Subject: Pipe wrench for our fitters' range

Hello,

We supply heating and water fitters, and we want our own pipe wrench for threaded steel pipe and round fittings. It has to take every size from 1/2 to 1 1/2 inch, which is 21.3 to 48.3 mm outside. We expect to sell 20,000 a year.

The fitter usually has one hand on the pipe, so the other must be able to set the wrench and work it. The setting must stay put. On the back stroke the wrench should let go, then bite again without being reset.

A stuck 1 1/2 inch joint needs about 160 N m. The hardest pull we count on is 800 N, and nothing may take a permanent set under it. On smaller pipe our people pull less, roughly in proportion to its diameter.

Shut, the wrench must lie in the 350 mm tray of our van boxes. Pipes are often clipped close to a wall, so it may be no more than 40 mm thick anywhere. It should weigh no more than 1.4 kg and hang from the 6 mm hooks in our vans.

It will live in wet, gritty places and get dropped from ladders, say 2 m onto concrete. When the gripping parts wear out, the fitter should be able to change them with ordinary hand tools.

We need a works cost of about 11 euros. We do not need a heavy-duty proof mark.

I understand that you have presses, welding, machining, plating, painting and heat treatment, and that plastics moulders, foundries, spring makers, forges and fastener stockists all supply you. Use whichever suit.

Regards,
Purchasing, fitters' tools

**Design reasoning**

**What the pull does at the pipe**

At 800 N, 160 N m needs a lever of 200 mm. I put the middle of the hand 220 mm from the largest pipe, which gives 176 N m. I size the parts for 900 N, or 198 N m, to keep an eighth in hand.

The teeth turn the pipe through two nearly opposite forces. If each leans about 20° from the line across the pipe, their arm on a 48.3 mm pipe is 48.3 × sin 20° = 16.5 mm. Each jaw then carries 198,000 / 16.5 = 12,000 N. Since the pull falls with the diameter, this force stays about the same on smaller pipe.

That rules out plain tongs. Even at a 10:1 ratio the hand would have to squeeze with over 1,100 N to hold the pipe. The pull itself must close the jaws. A chain wrench does that, but 150 mm of chain has to be threaded round the pipe, which takes the second hand. I choose two toothed jaws: a fixed heel on the handle, and a hook whose shank runs through the handle and can rock. Pulling rocks the hook forward and narrows the gap; pushing back opens it.

**Setting with a thumb**

The shank carries a thread, and a nut trapped in a window of the handle moves it. The flat shank cannot turn in its channel, so each turn of the nut moves it one pitch. I take 5 mm. On a mean diameter of 21 mm the lead angle is atan(5 / 66) = 4.3°, which holds even when oiled, since a friction of 0.1 gives atan 0.1 = 5.7°. A 10 mm pitch would be faster, but at 8.6° it could creep.

The nut is 32 mm across and 15 mm wide. It stands 1 mm proud of the raised band above the window and 4 mm proud of the bridge below, so the thumb reaches it from either side, and it stays well under the 40 mm limit.

The largest pipe, 1 mm clear of the shank, needs about 46 mm of travel. The shank reaches right through the nut for 60 mm.

**Rocking without a pivot pin**

A pivot would need a separate frame and a pin in the path of the full load. Instead, hook and nut rock together 3° each way, with the window's front wall as fulcrum. At 36 mm from the shank's centre line, 3° opens the gap by 36 × sin 3° = 1.9 mm.

The clearances follow from this. Tilted by 3°, the nut's flat faces need 2 × (7.5 + 14.7 × sin 3°) = 16.5 mm, and the window is 17.1 mm high. The front wall stands 0.35 mm off the nut, because the tilted rim reaches 0.3 mm further. The shank has 2 mm in front of it in the channel and 1.7 mm behind.

Two springs centre the hook. A coil in the rear wall has a rate of 80,000 × 0.7⁴ / (8 × 5.3³ × 3) = 5.4 N/mm and gives about 17 N once the play is taken up. It acts 14.6 mm above the nut's middle. A tongue on a sheet spring pushes back from the front wall with about 7 N at 30 mm. The remaining 10 N hold the nut against its fulcrum. The sheet spring wraps the shank and gives the coil a pad, so the sliding thread never rubs on the coil.

**The hook**

The hook carries 11,000 N along the shank at a lever of 36 mm, and about 4,900 N forward. Where the neck's curve starts, 12 mm below the teeth, the section modulus is about 790 mm³ and the area 239 mm². The stress is (11,000 × 36 − 4,900 × 12) / 790 + 11,000 / 239 = 470 MPa before notches. Hence a shank 12 mm thick, a neck radius of 12 mm and thread roots rounded to 1 mm. I estimate a peak of about 1,000 MPa in the top thread root, still to be tested. That calls for 42CrMo4 quenched and tempered to 38 HRC, with a yield of about 1,075 MPa.

The jaw is 24 mm thick and the shank half that, so cutting it from plate would waste much steel and time. At 20,000 a year forging dies pay. The forge hardens and tempers the blanks. We then turn and thread the shank, mill the teeth and induction harden only those, to 55 HRC. Hardening the whole hook that far would leave the threaded shank brittle.

**A heel that can be replaced**

Teeth cut into the handle would be cheapest, but iron teeth wear and could not be changed. The heel is a separate forged and milled block of the same steel, 32 × 10 × 24 mm, with a lug in a slot. Its seat takes 11,400 N and a 1.5 mm high shoulder takes 3,800 N. The pin hole in the lug is 5.3 mm for a 5 mm pin and set 0.1 mm off in both directions, so the load moves the jaw away from the pin. A bought slotted spring pin is then enough. It needs only a plain drilled hole and drives out with a punch.

**The handle at this price**

A forged steel handle would be strong, but its window and long channel would have to be machined. With 11 euros for the whole tool, I take a sand casting in which one core forms the window, the channel and the spring seats. Only the heel's seat and slot are milled and one hole is drilled. Ductile iron stands drops better than grey iron. Aluminium would save weight that I do not need to save.

The casting parts in its middle plane, with 2° of draft or more outside, 2° in the channel and 1° in the window. The grip is an I-section with a 6 mm web. A solid grip would add about 0.2 kg and use up nearly all the allowance. At its root, 126 mm from the hand, the stress is 900 × 126 / 1,500 = 76 MPa, against a yield of 320 MPa. A grooved panel marks the hand's place, and a slot takes the van hook. Paint covers everything but the heel's seat and slot and the pin hole.

The nut is turned from C45 bar, knurled, threaded and toughened. The sheet spring comes from a progressive die, the coil from an automatic coiler.

**Putting it together**

The heel goes on its seat and the pin is driven. The coil goes down the channel into its pocket, held back by a shim. The sheet spring follows until its tongue snaps under a lip; then the shim is drawn. The nut is held in the window and draws the shank in. Opened past its range, the hook screws out again for cleaning or replacement.

**Check against the brief**

- Pipe 21.3 to 48.3 mm: met, with about 46 mm of travel used out of 60.
- 160 N m from an 800 N pull: met, 176 N m.
- No permanent set at 800 N: to be tested. The thread root's estimated peak is 890 MPa at 800 N and 1,000 MPa at 900 N. I accept only hook forgings of 36 to 40 HRC, but at 36 HRC the yield is about 1,020 MPa, too close for an estimate to settle. With the pipe further out on the teeth, the lever also exceeds 36 mm. Before release I must work out that case and the housing round the window, and thicken the shank if the root yields. As forged, the thread root and neck would yield locally.
- One-handed setting that stays: met on paper, at 4.3° of lead against 5.7° of friction.
- Letting go and biting again: to be tested on wet and painted pipe.
- 350 mm tray: met, 302 mm shut.
- 40 mm thickness: met, 32 mm over the nut.
- 1.4 kg: met, 1.15 kg.
- 6 mm hook: met; the slot is 8.2 mm wide at its narrow end.
- Worn parts changed with ordinary hand tools: met, with a hammer and a punch.
- 2 m drop: to be tested. The wall behind the coil is only about 3 mm, and must be thickened if it cracks.
- Wet and grit: to be tested. Nothing is sealed, and the bare jaws and nut depend on oil. If that fails, they need a phosphate coat.
- 11 euros: not costed. The cored casting, the trapped nut and the bought pin serve it, but I still need suppliers' prices and our own machining times.

One weakness lies outside the brief. The full 198 N m on a solid 21 mm bar puts over 27,000 N on the jaws, and I expect the window's corners and the heel's shoulder to bed in. The heavy-duty class's proof load is far out of reach.

design.py (build123d, millimetres) builds the pieces and their assembly, and ends with product, the parts list, where each made piece names the folder of its shop programs. Its other words: bodies: what moves as one, the first standing still; joins: how the copies of a body hold; joints: a tree, each at 0 in the pose drawn; after: joints that move first; flexible: thin and springy; stops: copies that meet at the end of a range; couples: gears, screws, belts and cables; springs: their two ends; order: each copy with the way it comes from, and how far; show: about six seconds of the product at work; stands: false if it is held, hung or bolted down; comes_out: pulls right out; bends: pressed aside as the other moves; yearly: how many are made in a year; spec: the ratings, loads, sizes and flows of such a product.

FILE: design.py
"""The origin is the middle of the nut. The shank runs along y, the jaws are at +y and open toward -x (the front).
Outlines are lists of corners, (x, y) or (x, y, radius). Castings and forgings part at z = 0."""
from math import atan2, ceil, cos, degrees, pi, radians, sin, tan

from build123d import *


# Thread of shank and nut: right-hand, stub form
THREAD_D, PITCH, THREAD_DEPTH, THREAD_ANGLE = 22, 5, 1.5, 60
THREAD_ROOT, THREAD_ROOT_R = 1.5, 1  # width at the bottom of the shank's groove, and the radius that rounds it
THREAD_PLAY = 0.2  # a side, on the radius
THREAD_END = 11  # just past the nut when the jaws are shut
THREAD_AXIS = Plane((0, THREAD_END, 0), x_dir=(0, 0, 1), z_dir=(0, 1, 0)).location
PIPE_D = 48  # 1 1/2 inch steel pipe
TRAVEL = 60  # until the shank's end is level with the nut's back face

# Teeth of both jaws: square corners that lean
JAW_T = 24
TOOTH_PITCH, TOOTH_STEEP, TOOTH_ROOT_R = 3, 35, 0.5
TOOTH_DEPTH = TOOTH_PITCH * sin(radians(TOOTH_STEEP)) * cos(radians(TOOTH_STEEP))
GAP_SIZE = 6  # how far the flanks of a gap run out
TOOTH_HRC = 55  # induction hardened
JAW_CORE_HRC = 38  # the forgings are quenched and tempered before they are cut, not after

# Forgings
FORGE_DRAFT, FORGE_R, FORGE_FILLET, GRIND_STOCK, CUT_STOCK = 6, 1.5, 2, 0.3, 1

# Hook jaw
SHANK_T, HEAD_T = 12, 11.6  # the forged head plate enters the channel too, so it is thinner than the ground shank
SHANK_END, SHANK_END_R = -67.5, 8
SHOULDER, SHOULDER_R = 24, 0.4  # where the turned and ground shank ends
NECK_R = 12  # the throat runs out into the shank inside the housing
HOOK_TEETH, HOOK_GAPS = Location((-18.8, 44.6), 180), 11
HOOK_HEAD = [(11, 50, 8), (1.3, 60.5, 10), (-4.3, 63.5, 5), (-27, 63.5, 6), (-50.3, 52.7, 3), (-50.3, 43, 2), (-16, 43, 1), (-10.4, 36.9, NECK_R)]
HOOK_PAD = [(-6.5, 44.2, 2), (-3.2, 46.7, 2), (-3.2, 51.2, 2), (-8.6, 56.7, 2), (-12.1, 56.7, 2), (-19.5, 51.9, 4), (-54, 51.9), (-54, 44.2)]
HOOK_PAD_FLARE = 20
HOOK_FIELD = (-65, 20, SHOULDER, 70)  # room round the head
PANEL_W, PANEL_END, PANEL_CORNER, PANEL_FLARE, PANEL_R = 9.2, -61, 1.5, 15, 0.8
PANEL_TOP, PANEL_WEB = 17, 9
CENTRE_HOLE_D = 3
CENTRE_HOLE_L = CENTRE_HOLE_D * cos(radians(30))

# Heel jaw, measured from the rear corner of its seat
SEAT_CORNER, SEAT_ANGLE = (-16.8, 35.7), 12
SEAT = Location(SEAT_CORNER, SEAT_ANGLE)
HEEL_L, HEEL_H = 32, 10
HEEL_TEETH, HEEL_GAPS = Pos(-34.5, HEEL_H), 12
LUG_T, LUG_L, LUG_H = 8, 19, 11.5
PIN_AT = (-19.5, -5.3)
LUG_HOLE_D, LUG_HOLE_SHIFT = 5.3, 0.1
LUG_HOLE_AT = (PIN_AT[0] - LUG_HOLE_SHIFT, PIN_AT[1] + LUG_HOLE_SHIFT)

# Slotted spring pin, ISO 8752 5 x 24
PIN_D, PIN_L, PIN_WALL, PIN_CHAMFER, PIN_SLOT = 5, 24, 1, 1, 0.6

# Nut
NUT_D, NUT_W, NUT_CHAMFER, MOUTH_CHAMFER = 32, 15, 1.3, 0.5
KNURL_TEETH, KNURL_ROWS, KNURL_PITCH, KNURL_DEPTH, KNURL_FLANK = 60, 4, 2.6, 0.4, 45  # rolled diamonds, and their rows to each side of the middle one
KNURL_W, KNURL_LAND = 12, 0.35  # the land is the share of the pitch that stays flat on a diamond
NUT_THREAD_ROOT = 1.8
NUT_TURN = 360 * (PITCH / 2 - THREAD_END) / PITCH  # its thread lies in that of the shank
NUT_BORE = 20  # clear of the shank's rounded roots

# Handle: the grip, measured across and along its own axis
CAST_DRAFT, EDGE_R, CAST_STOCK = 2, 2, 1.5
GRIP = Location((-31.6, 0), 2)
GRIP_L = 238.5
ROOT_T, END_T, WEB_T = 22, 16, 6
GRIP_SIDE = [(9.3, -194, 150), (12, -227, 10), (9.8, -233.5, 3), (4.5, -GRIP_L, 3)]
GRIP_ROOT_W, THROAT_AT, THROAT_R = 24.2, -29, 11
POCKET = [(-7, 4.7, 4), (-3.3, -197, 1), (3.3, -197, 1), (6.9, -3, 15), (4.8, 4.7, 3)]
POCKET_FLARE, POCKET_R = 16, 1
EYE = [(-4.1, -204.5, 1), (-5.6, -230.2, 5.2), (5.6, -230.2, 5.2), (4.1, -204.5, 1)]
RIB_PITCH, RIB_W, RIB_H, RIB_FLANK = 5.2, 3.8, 1.2, 50  # ribs and grooves across the web
RIBS, RIBS_AT, RIB_REACH = 3, -5.3, 8
GROOVES, GROOVES_AT, THUMB_L, THUMB_H, THUMB_RAMP = 9, -151.5, 47, 2, 8.3
FEED_AT, FEED_L, FEED_T = 45, 24, 12  # flat on the front edge, where the grip's riser is cut off

# Handle: the housing
HOUSING_BACK = [(18.7, -15.4, 3), (23, -11, 3), (25.6, 3.8, 2), (15.9, 30.2, 1)]
FRONT_BEND = (-44.4, 12, 50)
WINDOW_GAP = 0.35  # in front of the nut: its rims need this much to rock
WINDOW_FRONT, WINDOW_REAR, WINDOW_LOW, WINDOW_TOP, WINDOW_R = -NUT_D / 2 - WINDOW_GAP, 18.5, -8.7, 8.4, 1.5
RELIEF_FLARE, RELIEF_R = 25, 0.6
HEEL_PAD = [(-45.4, 29.6, 1), (-43, 18.3, 1), (-20.3, 18.3, 1.5), (-15.3, 29.3, 3), (-15.8, 35.9, 1)]
BRIDGE = [(-24.5, -9.3), (-24.5, -13.9), (-19.3, -14.2, 2), (-13.6, -24.5, 1),
          (-5.3, -21.6, 1), (-3, -16.4, 2), (9.5, -16.4, 3), (17.3, -13.6, 2), (21.2, -9.3, 0.8)]
BAND = [(19.2, 8, 1), (14.5, 21), (9.6, 21), (6.4, 15.3, 3), (-5.8, 15.3, 3), (-11.2, 25.5),
        (-12.7, 25.5), (-18.7, 12.9, 3), (-39.5, 11.3), (-39.5, 9.9), (-20, 8)]
BAND_T = 30
BAND_FRONT, BAND_KNEE = -41, -19  # between these the band rises to its full height
BAND_CREST, RAMP_FEET = 13, [(-25, 27), (25, 17.7)]  # top and foot of its ramp
SLOT_W, SLOT_L, SLOT_H, SLOT_R = LUG_T + 0.4, 23, 14.5, 3.5  # for the heel's lug

# Handle: one core forms the window, the shank's channel and the seats of the springs
CHANNEL_FRONT, CHANNEL_REAR, CHANNEL_T, CHANNEL_R = -13, 12.7, 13.4, 1
CORE_ENDS, WINDOW_PRINT, WINDOW_DRAFT = (-46, 54), 6, 1
LIP_X, LIP_FROM, LIP_TO, MOUTH_X, MOUTH_AT = -13.8, 31.5, 35, -15.4, 37.8  # the lip that stops the bite, and the mouth that widens above it
TONGUE_FLOOR, RAMP_FROM, RAMP_TO = -15.2, 11.5, 16  # the tongue's recess under the lip
PAD_FLOOR, PAD_RECESS_TO, STRAP_RECESS, RECESS_PLAY, RECESS_R = 14.7, 25, 0.6, 0.6, 2

# Sheet spring and coil spring. With all play taken up, the coil presses with 17 N and the tongue, twice as far from the nut, with 7 N.
# The other 10 N hold the nut flat against the window's front wall, so the hook stands straight and springs back from either side.
STRIP_T, STRIP_R, STRIP_PLAY = 0.6, 2.4, 0.15
GUIDE_X, GUIDE_TOP, GUIDE_BOTTOM = THREAD_D / 2 + STRIP_PLAY, SHANK_T / 2 + 0.3, -4.5
PLATE_FROM, PLATE_TO, PLATE_R, STRAP_TO = 9, 35.5, 1, 20
FLARE_ANGLE, FLARE_L = 30, 3  # lead-in for the shank on plate and pad
TONGUE_W, TONGUE_TIP_W, TONGUE_ROOT, TONGUE_L, TONGUE_R, TONGUE_CUT = 5, 2.6, 11.2, 19.3, 5, 0.05  # lanced, and tapered for an even stress
TONGUE_NECK = 2  # it is parallel through its bend
TONGUE_ANGLE, TONGUE_FREE = 10.5, 1.8  # as fitted, and how much further it stands when free
TONGUE_Z = (GUIDE_TOP - STRIP_R + GUIDE_BOTTOM) / 2
PIP_D, PIP_H = 3, 0.7  # on the pad, inside the coil
COIL_AT, COIL_D, COIL_WIRE, COIL_TURNS, COIL_FITTED, COIL_FREE = 14.6, 6, 0.7, 3, 5.6, 9.3
COIL_X = GUIDE_X + STRIP_T
ROCK = (-3, 3)  # degrees that hook and nut rock back and forward between the channel's walls


def outline(corners):
    """A face through the corners, each rounded by its radius."""
    with BuildSketch() as sketch:
        Polygon([c[:2] for c in corners])
        for x, y, radius in (c for c in corners if len(c) == 3):
            fillet(sketch.vertices().sort_by_distance((x, y, 0))[0], radius)
    return sketch.sketch


def on(place, corners):
    """Corners in the seat's or the grip's own frame, as corners in the frame of the wrench."""
    return [(*tuple((place * Pos(c[:2])).position)[:2], *c[2:]) for c in corners]


def box(x0, x1, y0, y1, radius=None):
    """The corners of a rectangle."""
    return [(x, y, radius) if radius else (x, y) for x, y in ((x0, y0), (x1, y0), (x1, y1), (x0, y1))]


def drafted(corners, start, end, angle, rounded=None, radius=0):
    """The outline at height start, drawn to height end. It narrows upward by the angle; the rim at one height may be rounded."""
    with BuildPart() as prism:
        extrude(Pos(Z=start) * outline(corners), end - start, dir=(0, 0, 1))
        draft(prism.faces().sort_by(Axis.Z)[1:-1], Plane.XY.offset(start), angle)
        if radius:
            fillet(prism.edges().filter_by_position(Axis.Z, rounded - 0.01, rounded + 0.01), radius)
    return prism.part


def tooth_gaps(count):
    """The gaps of a row of teeth whose tips lie along +x from the origin and lean toward -x."""
    with BuildPart() as gaps:
        with BuildSketch():
            with Locations(*tooth_roots(count)):
                RectangleRounded(GAP_SIZE, GAP_SIZE, TOOTH_ROOT_R, rotation=90 - TOOTH_STEEP, align=Align.MIN)
        extrude(amount=JAW_T, both=True)
    return gaps.part


def tooth_roots(count):
    return [(k * TOOTH_PITCH + TOOTH_DEPTH / tan(radians(TOOTH_STEEP)), -TOOTH_DEPTH) for k in range(count)]


def thread_turn(floor, mouth, width, radius=0):
    """One turn of a thread groove about z, from its floor (a radius, and its width there) out to its mouth."""
    wide = width + 2 * abs(mouth - floor) * tan(radians(THREAD_ANGLE / 2))
    with BuildPart() as groove:
        with BuildSketch(Plane.XZ) as section:
            Polygon((floor, -width / 2), (mouth, -wide / 2), (mouth, wide / 2), (floor, width / 2))
            if radius:
                fillet(section.vertices().group_by(Axis.X)[0], radius)
        sweep(path=Helix(PITCH, PITCH, floor, mode=Mode.PRIVATE), is_frenet=True)
    return groove.part


def feed_place():
    """The middle of the riser's flat: x runs up the grip's front edge, and y points out of it."""
    start = GRIP * Pos(-GRIP_SIDE[0][0], GRIP_SIDE[0][1])
    return Plane(start.position, x_dir=Vector(FRONT_BEND[:2]) - start.position).location * Pos(FEED_AT, 0)


def handle_form():
    """The outside of the handle as cast, with stock on the seat."""
    rear = [(GRIP_ROOT_W / 2, THROAT_AT, THROAT_R), *GRIP_SIDE]
    front = [(-x, y, r) for x, y, r in GRIP_SIDE]
    seat = [(-HEEL_L, CAST_STOCK), (CAST_STOCK, CAST_STOCK, EDGE_R + 1)]
    corners = [*on(GRIP, front + rear[::-1]), *HOUSING_BACK, *on(SEAT, seat[::-1]), FRONT_BEND]
    side = Plane((0, 0, ROOT_T / 2), z_dir=(0, (END_T - ROOT_T) / 2, GRIP_L))
    web = WEB_T / 2
    pocket = drafted(on(GRIP, POCKET), web, BAND_T / 2, -POCKET_FLARE, web, POCKET_R)
    with BuildPart() as form:
        add(drafted(corners, 0, ROOT_T / 2 + 1, CAST_DRAFT))
        split(bisect_by=side, keep=Keep.BOTTOM)
        fillet(form.faces().sort_by(Axis.Z)[-1].edges(), EDGE_R)
        # Sunken web and hanging eye
        add([pocket, drafted(on(GRIP, EYE), 0, ROOT_T / 2, -POCKET_FLARE)], mode=Mode.SUBTRACT)
        fillet(form.faces().filter_by(side)[0].inner_wires().edges(), RELIEF_R)
        # Pad round the heel pin, bridge under the nut and band over it
        add([drafted(relief, JAW_T / 2, ROOT_T / 2 - 1, RELIEF_FLARE, JAW_T / 2, RELIEF_R) - pocket for relief in (HEEL_PAD, BRIDGE)])
        add(band() - pocket)
        # Cross ribs and grooved thumb panel on the web
        with BuildSketch(Plane(GRIP * Plane.YZ.location)) as ribs:
            with Locations((RIBS_AT, web)), GridLocations(RIB_PITCH, 0, RIBS, 1):
                Trapezoid(RIB_W, RIB_H, RIB_FLANK, align=(Align.CENTER, Align.MIN))
            with Locations((GROOVES_AT, web)):
                Trapezoid(THUMB_L + 2 * THUMB_RAMP, THUMB_H, degrees(atan2(THUMB_H, THUMB_RAMP)), align=(Align.CENTER, Align.MIN))
            with Locations((GROOVES_AT, web + THUMB_H)), GridLocations(RIB_PITCH, 0, GROOVES, 1):
                Trapezoid(RIB_W, RIB_H, RIB_FLANK, rotation=180, align=(Align.CENTER, Align.MIN), mode=Mode.SUBTRACT)
            fillet(ribs.vertices().filter_by_position(Axis.Y, web + 0.1, ROOT_T), RELIEF_R)
        extrude(amount=RIB_REACH, both=True)
        mirror(about=Plane.XY)
        # Flat for the riser
        with Locations(feed_place()):
            Box(FEED_L, EDGE_R, FEED_T, align=(Align.CENTER, Align.MAX, Align.CENTER))
    return form.part


def band():
    """The raised band over the nut: a notched ramp leads up to it, and it fades toward the front."""
    low, top = ROOT_T / 2, BAND_T / 2
    with BuildPart() as raised:
        add(drafted(BAND, top, low - 1, RELIEF_FLARE, top, RELIEF_R))
        for x, foot in RAMP_FEET:
            with BuildSketch(Plane.YZ.offset(x)):
                Polygon((2 * BAND_CREST - foot, 2 * top - low), (2 * foot - BAND_CREST, 2 * low - top), (2 * foot - BAND_CREST, 2 * top - low))
        loft(ruled=True, mode=Mode.SUBTRACT)
        split(bisect_by=Plane((BAND_KNEE, 0, top), z_dir=(low - top, 0, BAND_KNEE - BAND_FRONT)), keep=Keep.BOTTOM)
    return raised.part


def handle_core():
    """The nut's window and the shank's channel with their prints, recesses for the sheet spring, and the coil's pocket."""
    low, high = CORE_ENDS
    front = [(MOUTH_X, high), *[(*c, RECESS_R) for c in ((MOUTH_X, MOUTH_AT), (LIP_X, LIP_TO), (LIP_X, RAMP_TO), (CHANNEL_FRONT, RAMP_FROM))], (CHANNEL_FRONT, low)]
    rear = [(CHANNEL_REAR, low), (CHANNEL_REAR, 0), (PAD_FLOOR, 0), (PAD_FLOOR, PAD_RECESS_TO - 1, RECESS_R), (CHANNEL_REAR, PAD_RECESS_TO + 1, RECESS_R), (CHANNEL_REAR, high)]
    tongue = [(0, LIP_FROM), (TONGUE_FLOOR, LIP_FROM, RECESS_PLAY), (TONGUE_FLOOR, RAMP_TO, RECESS_R), (CHANNEL_FRONT + RECESS_PLAY, RAMP_FROM - 1), (0, RAMP_FROM - 1)]
    strap = box(CHANNEL_FRONT + RECESS_PLAY / 2, PAD_FLOOR - RECESS_PLAY, 0, STRAP_TO + 2 * RECESS_PLAY, RECESS_R)
    side, roof = CHANNEL_T / 2, CHANNEL_T / 2 + STRAP_RECESS
    with BuildPart() as core:
        add(drafted(front + rear, 0, side, CAST_DRAFT, side, CHANNEL_R))
        add(drafted(tongue, 0, side - CHANNEL_R, CAST_DRAFT))
        add(drafted(box(WINDOW_FRONT, WINDOW_REAR, WINDOW_LOW, WINDOW_TOP, WINDOW_R), 0, BAND_T / 2 + WINDOW_PRINT, WINDOW_DRAFT))
        mirror(about=Plane.XY)
        add(drafted(strap, 0, roof, CAST_DRAFT, roof, CHANNEL_R))
        with Locations(Plane.YZ.offset(COIL_X) * Pos(COIL_AT, 0)):
            Cone(COIL_D / 2 + 2 * RECESS_PLAY, COIL_D / 2 + RECESS_PLAY / 2, COIL_FITTED, align=(Align.CENTER, Align.CENTER, Align.MIN))
    return core.part


def make_handle():
    """The window's front wall is the hook's fulcrum, and its flat upper face takes the hook's pull."""
    with BuildPart() as handle:
        add(handle_form())
        add(handle_core(), mode=Mode.SUBTRACT)
        # Milled seat with its shoulder and slot for the heel's lug; pin hole
        with BuildSketch(Plane(SEAT * Plane.XZ.location)):
            Rectangle(2 * HEEL_L, 2 * JAW_T, align=(Align.MAX, Align.CENTER))
        extrude(amount=-HEEL_H, mode=Mode.SUBTRACT)
        with BuildSketch(Plane(SEAT * Plane.XZ.location)):
            with Locations((-HEEL_L, 0)):
                RectangleRounded(2 * SLOT_L, SLOT_W, SLOT_R)
        extrude(amount=SLOT_H, mode=Mode.SUBTRACT)
        with Locations(SEAT * Pos(PIN_AT)):
            Hole(PIN_D / 2)
    return handle.part


def hook_forging():
    """The hook jaw as forged, with stock on the crests, the teeth and the ground faces."""
    edge, plate, rim, jaw = THREAD_D / 2 + CUT_STOCK, HEAD_T / 2, SHANK_T / 2 + GRIND_STOCK, JAW_T / 2 + GRIND_STOCK
    head = [*HOOK_HEAD, (HOOK_HEAD[-1][0], PANEL_TOP), (HOOK_HEAD[0][0], PANEL_TOP)]
    shank = [(side * edge, SHANK_END, SHANK_END_R) for side in (-1, 1)] + [(side * edge, SHOULDER - CUT_STOCK, 2 * FORGE_FILLET) for side in (1, -1)]
    panel = box(-PANEL_W / 2, PANEL_W / 2, PANEL_END, PANEL_TOP, PANEL_CORNER)
    with BuildPart() as forging:
        # The thick jaw, blended into the plate
        extrude(outline(box(*HOOK_FIELD)), plate)
        add(drafted(HOOK_PAD, jaw, plate - 1, HOOK_PAD_FLARE))
        fillet(forging.edges(Select.NEW), FORGE_FILLET)
        extrude(forging.faces().filter_by(Plane.XY).sort_by(Axis.Z)[1], -plate, mode=Mode.SUBTRACT)
        add(drafted(head, 0, jaw + 1, FORGE_DRAFT), mode=Mode.INTERSECT)
        # Head plate, and shank with its sunken panel
        add(drafted(head, 0, plate, FORGE_DRAFT, plate, FORGE_R))
        add(drafted(shank, 0, rim, FORGE_DRAFT, rim, FORGE_R))
        add(drafted(panel, PANEL_WEB / 2, rim, -PANEL_FLARE, PANEL_WEB / 2, PANEL_R), mode=Mode.SUBTRACT)
        mirror(about=Plane.XY)
    return forging.part


def make_hook_jaw():
    """The thread is one helix, of which only the shank's two narrow edges are left."""
    floor, turns = THREAD_D / 2 - THREAD_DEPTH, ceil((THREAD_END - SHANK_END) / PITCH)
    groove = thread_turn(floor, THREAD_D / 2 + 0.3, THREAD_ROOT, THREAD_ROOT_R)
    with BuildPart() as hook:
        add(hook_forging())
        # Turned edges of the shank, centre hole, thread
        with BuildSketch():
            add(outline([(THREAD_D / 2, SHANK_END - 1), (THREAD_D, SHANK_END - 1), (THREAD_D, SHOULDER), (THREAD_D / 2, SHOULDER, SHOULDER_R)]))
            Polygon((0, SHANK_END), (CENTRE_HOLE_D / 2, SHANK_END), (0, SHANK_END + CENTRE_HOLE_L))
        revolve(axis=Axis.Y, mode=Mode.SUBTRACT)
        add([THREAD_AXIS * Pos(Z=-turn * PITCH) * groove for turn in range(1, turns + 1)], mode=Mode.SUBTRACT)
        add(HOOK_TEETH * tooth_gaps(HOOK_GAPS), mode=Mode.SUBTRACT)
        # Ground sides of the jaw and of the shank
        for side in (1, -1):
            extrude(Pos(Z=side * JAW_T / 2) * outline(box(*HOOK_FIELD)), side, dir=(0, 0, 1), mode=Mode.SUBTRACT)
            extrude(Pos(Z=side * SHANK_T / 2) * outline(box(-THREAD_D, THREAD_D, SHANK_END, SHOULDER)), side, dir=(0, 0, 1), mode=Mode.SUBTRACT)
    return hook.part


def heel_forging():
    """The heel jaw as forged, with stock on every face."""
    rim, rib = CUT_STOCK + JAW_T / 2 * tan(radians(FORGE_DRAFT)), CUT_STOCK + LUG_T / 2 * tan(radians(FORGE_DRAFT))
    jaw, lug = JAW_T / 2 + GRIND_STOCK, LUG_T / 2 + CUT_STOCK
    with BuildPart() as forging:
        add(drafted(box(-HEEL_L - rim, rim, -rim, HEEL_H + rim, 2 * FORGE_R), 0, jaw, FORGE_DRAFT, jaw, CUT_STOCK))
        add(drafted(box(-HEEL_L - rib, LUG_L - HEEL_L + rib, -LUG_H - rib, HEEL_H / 2, 2 * FORGE_R), 0, lug, FORGE_DRAFT, lug, FORGE_R))
        fillet(forging.edges(Select.NEW).group_by(Axis.Z)[-1], FORGE_FILLET)
        mirror(about=Plane.XY)
    return forging.part


def make_heel_jaw():
    """A toothed block that bears on the seat and its shoulder; the pin through the lug keeps it there."""
    with BuildPart() as heel:
        with Locations((-HEEL_L, 0)):
            Box(HEEL_L, HEEL_H, JAW_T, align=(Align.MIN, Align.MIN, Align.CENTER))
            Box(LUG_L, LUG_H, LUG_T, align=(Align.MIN, Align.MAX, Align.CENTER))
        add(HEEL_TEETH * tooth_gaps(HEEL_GAPS), mode=Mode.SUBTRACT)
        with Locations(LUG_HOLE_AT):
            Hole(LUG_HOLE_D / 2)
    return heel.part


def knurl_diamond():
    """One of the knurl's diamonds, on the nut's +x side."""
    long, wide = KNURL_LAND * KNURL_PITCH, KNURL_LAND * pi * NUT_D / KNURL_TEETH
    corners = [(wide / 2, 0), (0, long / 2), (-wide / 2, 0), (0, -long / 2)]
    return Plane.YZ.offset(NUT_D / 2) * drafted(corners, 0, -KNURL_DEPTH - 0.02, KNURL_FLANK)

def make_nut():
    """A threaded ring, knurled for the thumb. Its lead angle of 4.3 degrees holds the setting."""
    groove = thread_turn(THREAD_D / 2 + THREAD_PLAY, NUT_BORE / 2 - 0.3, NUT_THREAD_ROOT)
    root, last = NUT_D / 2 - KNURL_DEPTH, KNURL_ROWS * KNURL_PITCH / 2
    rows = [Location((0, 0, k * KNURL_PITCH / 2), k % 2 * 180 / KNURL_TEETH) for k in range(-KNURL_ROWS, KNURL_ROWS + 1)]
    with BuildPart() as nut:
        Cylinder(NUT_D / 2, NUT_W)
        chamfer(nut.edges().filter_by(GeomType.CIRCLE), NUT_CHAMFER)
        Hole(NUT_BORE / 2)
        chamfer(nut.edges(Select.LAST).filter_by(GeomType.CIRCLE), MOUTH_CHAMFER)
        add([Pos(Z=turn * PITCH) * groove for turn in range(-2, 2)], mode=Mode.SUBTRACT)
        # Knurl
        with BuildSketch(Plane.XZ):
            Polygon((root, -last), (NUT_D / 2, -KNURL_W / 2), (NUT_D / 2, KNURL_W / 2), (root, last))
        revolve(axis=Axis.Z, mode=Mode.SUBTRACT)
        with PolarLocations(0, KNURL_TEETH, start_angle=90 / KNURL_TEETH), Locations(rows):
            add(knurl_diamond())
    return nut.part


def tongue_outline(gap):
    """The tapered tongue, or its opening with a gap all round, along and across the plate."""
    half = [(TONGUE_ROOT, TONGUE_W / 2 + gap), (TONGUE_ROOT + TONGUE_NECK, TONGUE_W / 2 + gap), (TONGUE_ROOT + TONGUE_L + gap, TONGUE_TIP_W / 2 + gap)]
    return [(y, TONGUE_Z - z) for y, z in half] + [(y, TONGUE_Z + z) for y, z in half[::-1]]


def leaf(side, start, radius, angle, length, width):
    """A piece of strip that leaves the plate (side -1) or the pad (side 1) at y = start and bends away from the shank."""
    with BuildPart() as strip:
        with BuildSketch(Plane.XY.offset(TONGUE_Z)):
            with BuildLine():
                bend = JernArc((side * (GUIDE_X + STRIP_T / 2), start), (0, 1), radius + STRIP_T / 2, -side * angle)
                PolarLine(bend @ 1, length - bend.length, 90 - side * angle)
            trace(line_width=STRIP_T)
        extrude(amount=width / 2, both=True)
    return strip.part


def make_sheet_spring():
    """A plate on the shank's front edge with a sprung tongue, and a strap that reaches round to the coil's pad.

    The lip over the tongue's tip and the pip in the coil keep it in the handle, also while hook and nut are out.
    """
    outer, top = GUIDE_X + STRIP_T, GUIDE_TOP - STRIP_R
    with BuildPart() as spring:
        # Tongue
        add(leaf(-1, TONGUE_ROOT, TONGUE_R, TONGUE_ANGLE, TONGUE_L, 2 * TONGUE_W))
        extrude(Plane.YZ * outline(tongue_outline(0)), THREAD_D, both=True, mode=Mode.INTERSECT)
        # Strap and pad
        with BuildSketch(Plane.XZ.offset(-STRAP_TO)):
            add(outline([(-outer, GUIDE_BOTTOM), (outer, GUIDE_BOTTOM), *[(x, GUIDE_TOP + STRIP_T, STRIP_R + STRIP_T) for x in (outer, -outer)]]))
            add(outline([(-GUIDE_X, GUIDE_BOTTOM), (GUIDE_X, GUIDE_BOTTOM), *[(x, GUIDE_TOP, STRIP_R) for x in (GUIDE_X, -GUIDE_X)]]), mode=Mode.SUBTRACT)
            add(outline(box(-outer, 0, GUIDE_BOTTOM, top)), mode=Mode.SUBTRACT)
        extrude(amount=STRAP_TO - PLATE_FROM)
        fillet(spring.edges().filter_by(Axis.X).group_by(Axis.Z)[0].sort_by(Axis.Y)[0], PLATE_R)
        # Plate
        with BuildSketch(Plane.YZ.offset(-outer)):
            add(outline([(PLATE_FROM, top), (PLATE_FROM, GUIDE_BOTTOM, PLATE_R), (PLATE_TO, GUIDE_BOTTOM), (PLATE_TO, top)]))
            add(outline(tongue_outline(TONGUE_CUT)), mode=Mode.SUBTRACT)
        extrude(amount=STRIP_T)
        # Flared upper ends, and the embossed pip
        add([leaf(side, end, STRIP_R, FLARE_ANGLE, FLARE_L, top - GUIDE_BOTTOM) for side, end in ((-1, PLATE_TO), (1, STRAP_TO))])
        for x, mode in ((outer, Mode.ADD), (GUIDE_X, Mode.SUBTRACT)):
            with Locations(Plane.YZ.offset(x) * Pos(COIL_AT, 0)):
                Cone(PIP_D / 2 + PIP_H, PIP_D / 2, PIP_H, align=(Align.CENTER, Align.CENTER, Align.MIN), mode=mode)
    return spring.part


def make_coil_spring():
    with BuildPart() as coil:
        with BuildSketch():
            Circle(COIL_D / 2)
            Circle(COIL_D / 2 - COIL_WIRE, mode=Mode.SUBTRACT)
        extrude(amount=COIL_FITTED)
    return coil.part


def make_spring_pin():
    with BuildPart() as pin:
        with Locations((0, 0, -PIN_L / 2)):
            Cylinder(PIN_D / 2, PIN_L)
            chamfer(pin.edges().filter_by(GeomType.CIRCLE), PIN_CHAMFER, PIN_WALL / 2)
            Cylinder(PIN_D / 2 - PIN_WALL, PIN_L, mode=Mode.SUBTRACT)
        with Locations((0, -PIN_D / 2, -PIN_L / 2)):
            Box(PIN_SLOT, PIN_D, PIN_L, mode=Mode.SUBTRACT)
    return pin.part


MIDDLE = NUT_D / 2
HAND_LOAD, JAW_LOAD = 900, 12000  # newtons: on the grip, 220 from the largest pipe, and what that puts on each jaw

if __name__ == "__main__":
    lying = Pos(Z=MIDDLE)
    assembly = Compound(children=[
        lying * make_handle(),  # Handle-1
        lying * make_hook_jaw(),  # Hook jaw-1
        lying * SEAT * make_heel_jaw(),  # Heel jaw-1
        lying * SEAT * Pos(*PIN_AT, PIN_L / 2) * make_spring_pin(),  # Spring pin-1
        lying * THREAD_AXIS * Location((0, 0, -THREAD_END), NUT_TURN) * make_nut(),  # Nut-1
        lying * make_sheet_spring(),  # Sheet spring-1
        lying * Pos(COIL_X, COIL_AT) * Rot(Y=90) * make_coil_spring(),  # Coil spring-1
    ])

product = {
    "name": "Pipe wrench, 14 inch",
    "yearly": 20000,
    "pieces": {
        "Handle": {"folder": "handle", "material": "ductile iron", "finish": "#3a6537 paint"},
        "Hook jaw": {"folder": "hook_jaw", "material": "alloy steel 42CrMo4", "finish": "steel"},
        "Heel jaw": {"folder": "heel_jaw", "material": "alloy steel 42CrMo4", "finish": "steel"},
        "Nut": {"folder": "nut", "material": "steel C45", "finish": "steel"},
        "Sheet spring": {"folder": "sheet_spring", "material": "spring steel", "finish": "blackened steel", "flexible": True},
        "Coil spring": {"folder": "coil_spring", "material": "spring steel", "finish": "oiled spring steel"},
        "Spring pin": {"bought": "slotted spring pin ISO 8752 5 x 24, heavy duty, 17.54 kN", "material": "spring steel", "finish": "blackened steel", "grams": 2.2},
    },
    "bodies": {"frame": ["Handle-1", "Heel jaw-1", "Spring pin-1", "Coil spring-1"], "guide": ["Sheet spring-1"], "nut": ["Nut-1"], "hook": ["Hook jaw-1"]},
    "joins": [["Spring pin-1", "Handle-1", "press"]],
    "joints": [
        # There is no pin: the nut rocks on the window's front wall, and its middle stays within WINDOW_GAP of this axis
        {"name": "rock", "type": "hinge", "on": "frame", "moves": "guide", "at": [0, 0, MIDDLE], "axis": [0, 0, 1], "range": ROCK, "after": {"adjust": 1440}},
        # The nut turns on the shank, between the window's faces
        {"name": "adjust", "type": "hinge", "on": "guide", "moves": "nut", "at": [0, 0, MIDDLE], "axis": [0, -1, 0], "range": [0, 360 * TRAVEL / PITCH]},
        # Opening has no stop: within three turns past this range the hook comes out of the nut
        {"name": "jaw", "type": "slide", "on": "guide", "moves": "hook", "at": [0, 0, MIDDLE], "axis": [0, 1, 0], "range": [0, TRAVEL], "comes_out": True},
    ],
    "couples": [{"follows": "jaw", "drive": "adjust", "ratio": PITCH / 360, "between": ["Hook jaw-1", "Nut-1"]}],
    "stops": [
        {"joint": "jaw", "at": 0, "between": ["Hook jaw-1", "Heel jaw-1"]},
        {"joint": "rock", "at": ROCK[0], "between": ["Hook jaw-1", "Handle-1"]},
        {"joint": "rock", "at": ROCK[1], "between": ["Sheet spring-1", "Handle-1"]},
    ],
    "springs": [{"copy": "Coil spring-1", "from": ["frame", [COIL_X + COIL_FITTED, COIL_AT, MIDDLE]], "to": ["guide", [COIL_X, COIL_AT, MIDDLE]]}],
    "bends": [["Sheet spring-1", "Handle-1"]],
    "order": [
        {"put": ["Handle-1"]},
        {"put": ["Heel jaw-1"], "from": [-sin(radians(SEAT_ANGLE)), cos(radians(SEAT_ANGLE)), 0], "travel": 20},
        {"put": ["Spring pin-1"], "from": [0, 0, 1], "travel": 30},
        {"put": ["Coil spring-1"], "path": [[-10, 0, 0], [0, 40, 0]]},
        # A shim down the rear wall holds the coil back like a shoehorn; the tongue snaps under its lip, and as the shim is drawn the coil takes the pip
        {"put": ["Sheet spring-1"], "path": [[0, 0, -0.5], [0, 40, 0]]},
        {"put": ["Nut-1"], "from": [0, 0, 1], "travel": 35},
        # The shank is pushed down to the nut, and turning the nut draws it in from there
        {"put": ["Hook jaw-1"], "from": [0, 1, 0], "travel": 120},
    ],
    "show": [
        {"move": {"adjust": 360 * PIPE_D / PITCH}, "seconds": 2.4},
        *({"move": {"rock": angle}, "seconds": 0.35} for angle in (*ROCK, *ROCK, 0)),
        {"move": {"adjust": 0}, "seconds": 2},
    ],
    "stands": False,
    "spec": {
        "size": [76, 302, NUT_D], "grams": 1150,
        "work": [{"drive": "adjust", "by": "finger", "out": "jaw", "travel": PIPE_D, "newtons": 20}],
        "loads": [
            {"on": "Handle-1", "newtons": HAND_LOAD, "way": [-1, 0, 0], "at": [-26, -155, MIDDLE]},
            {"on": "Hook jaw-1", "newtons": JAW_LOAD, "way": [-0.4, 0.9, 0], "at": [-34, 45, MIDDLE]},
            {"on": "Heel jaw-1", "newtons": JAW_LOAD, "way": [0.5, -0.85, 0], "at": [-32, 42, MIDDLE]},
        ],
    },
}
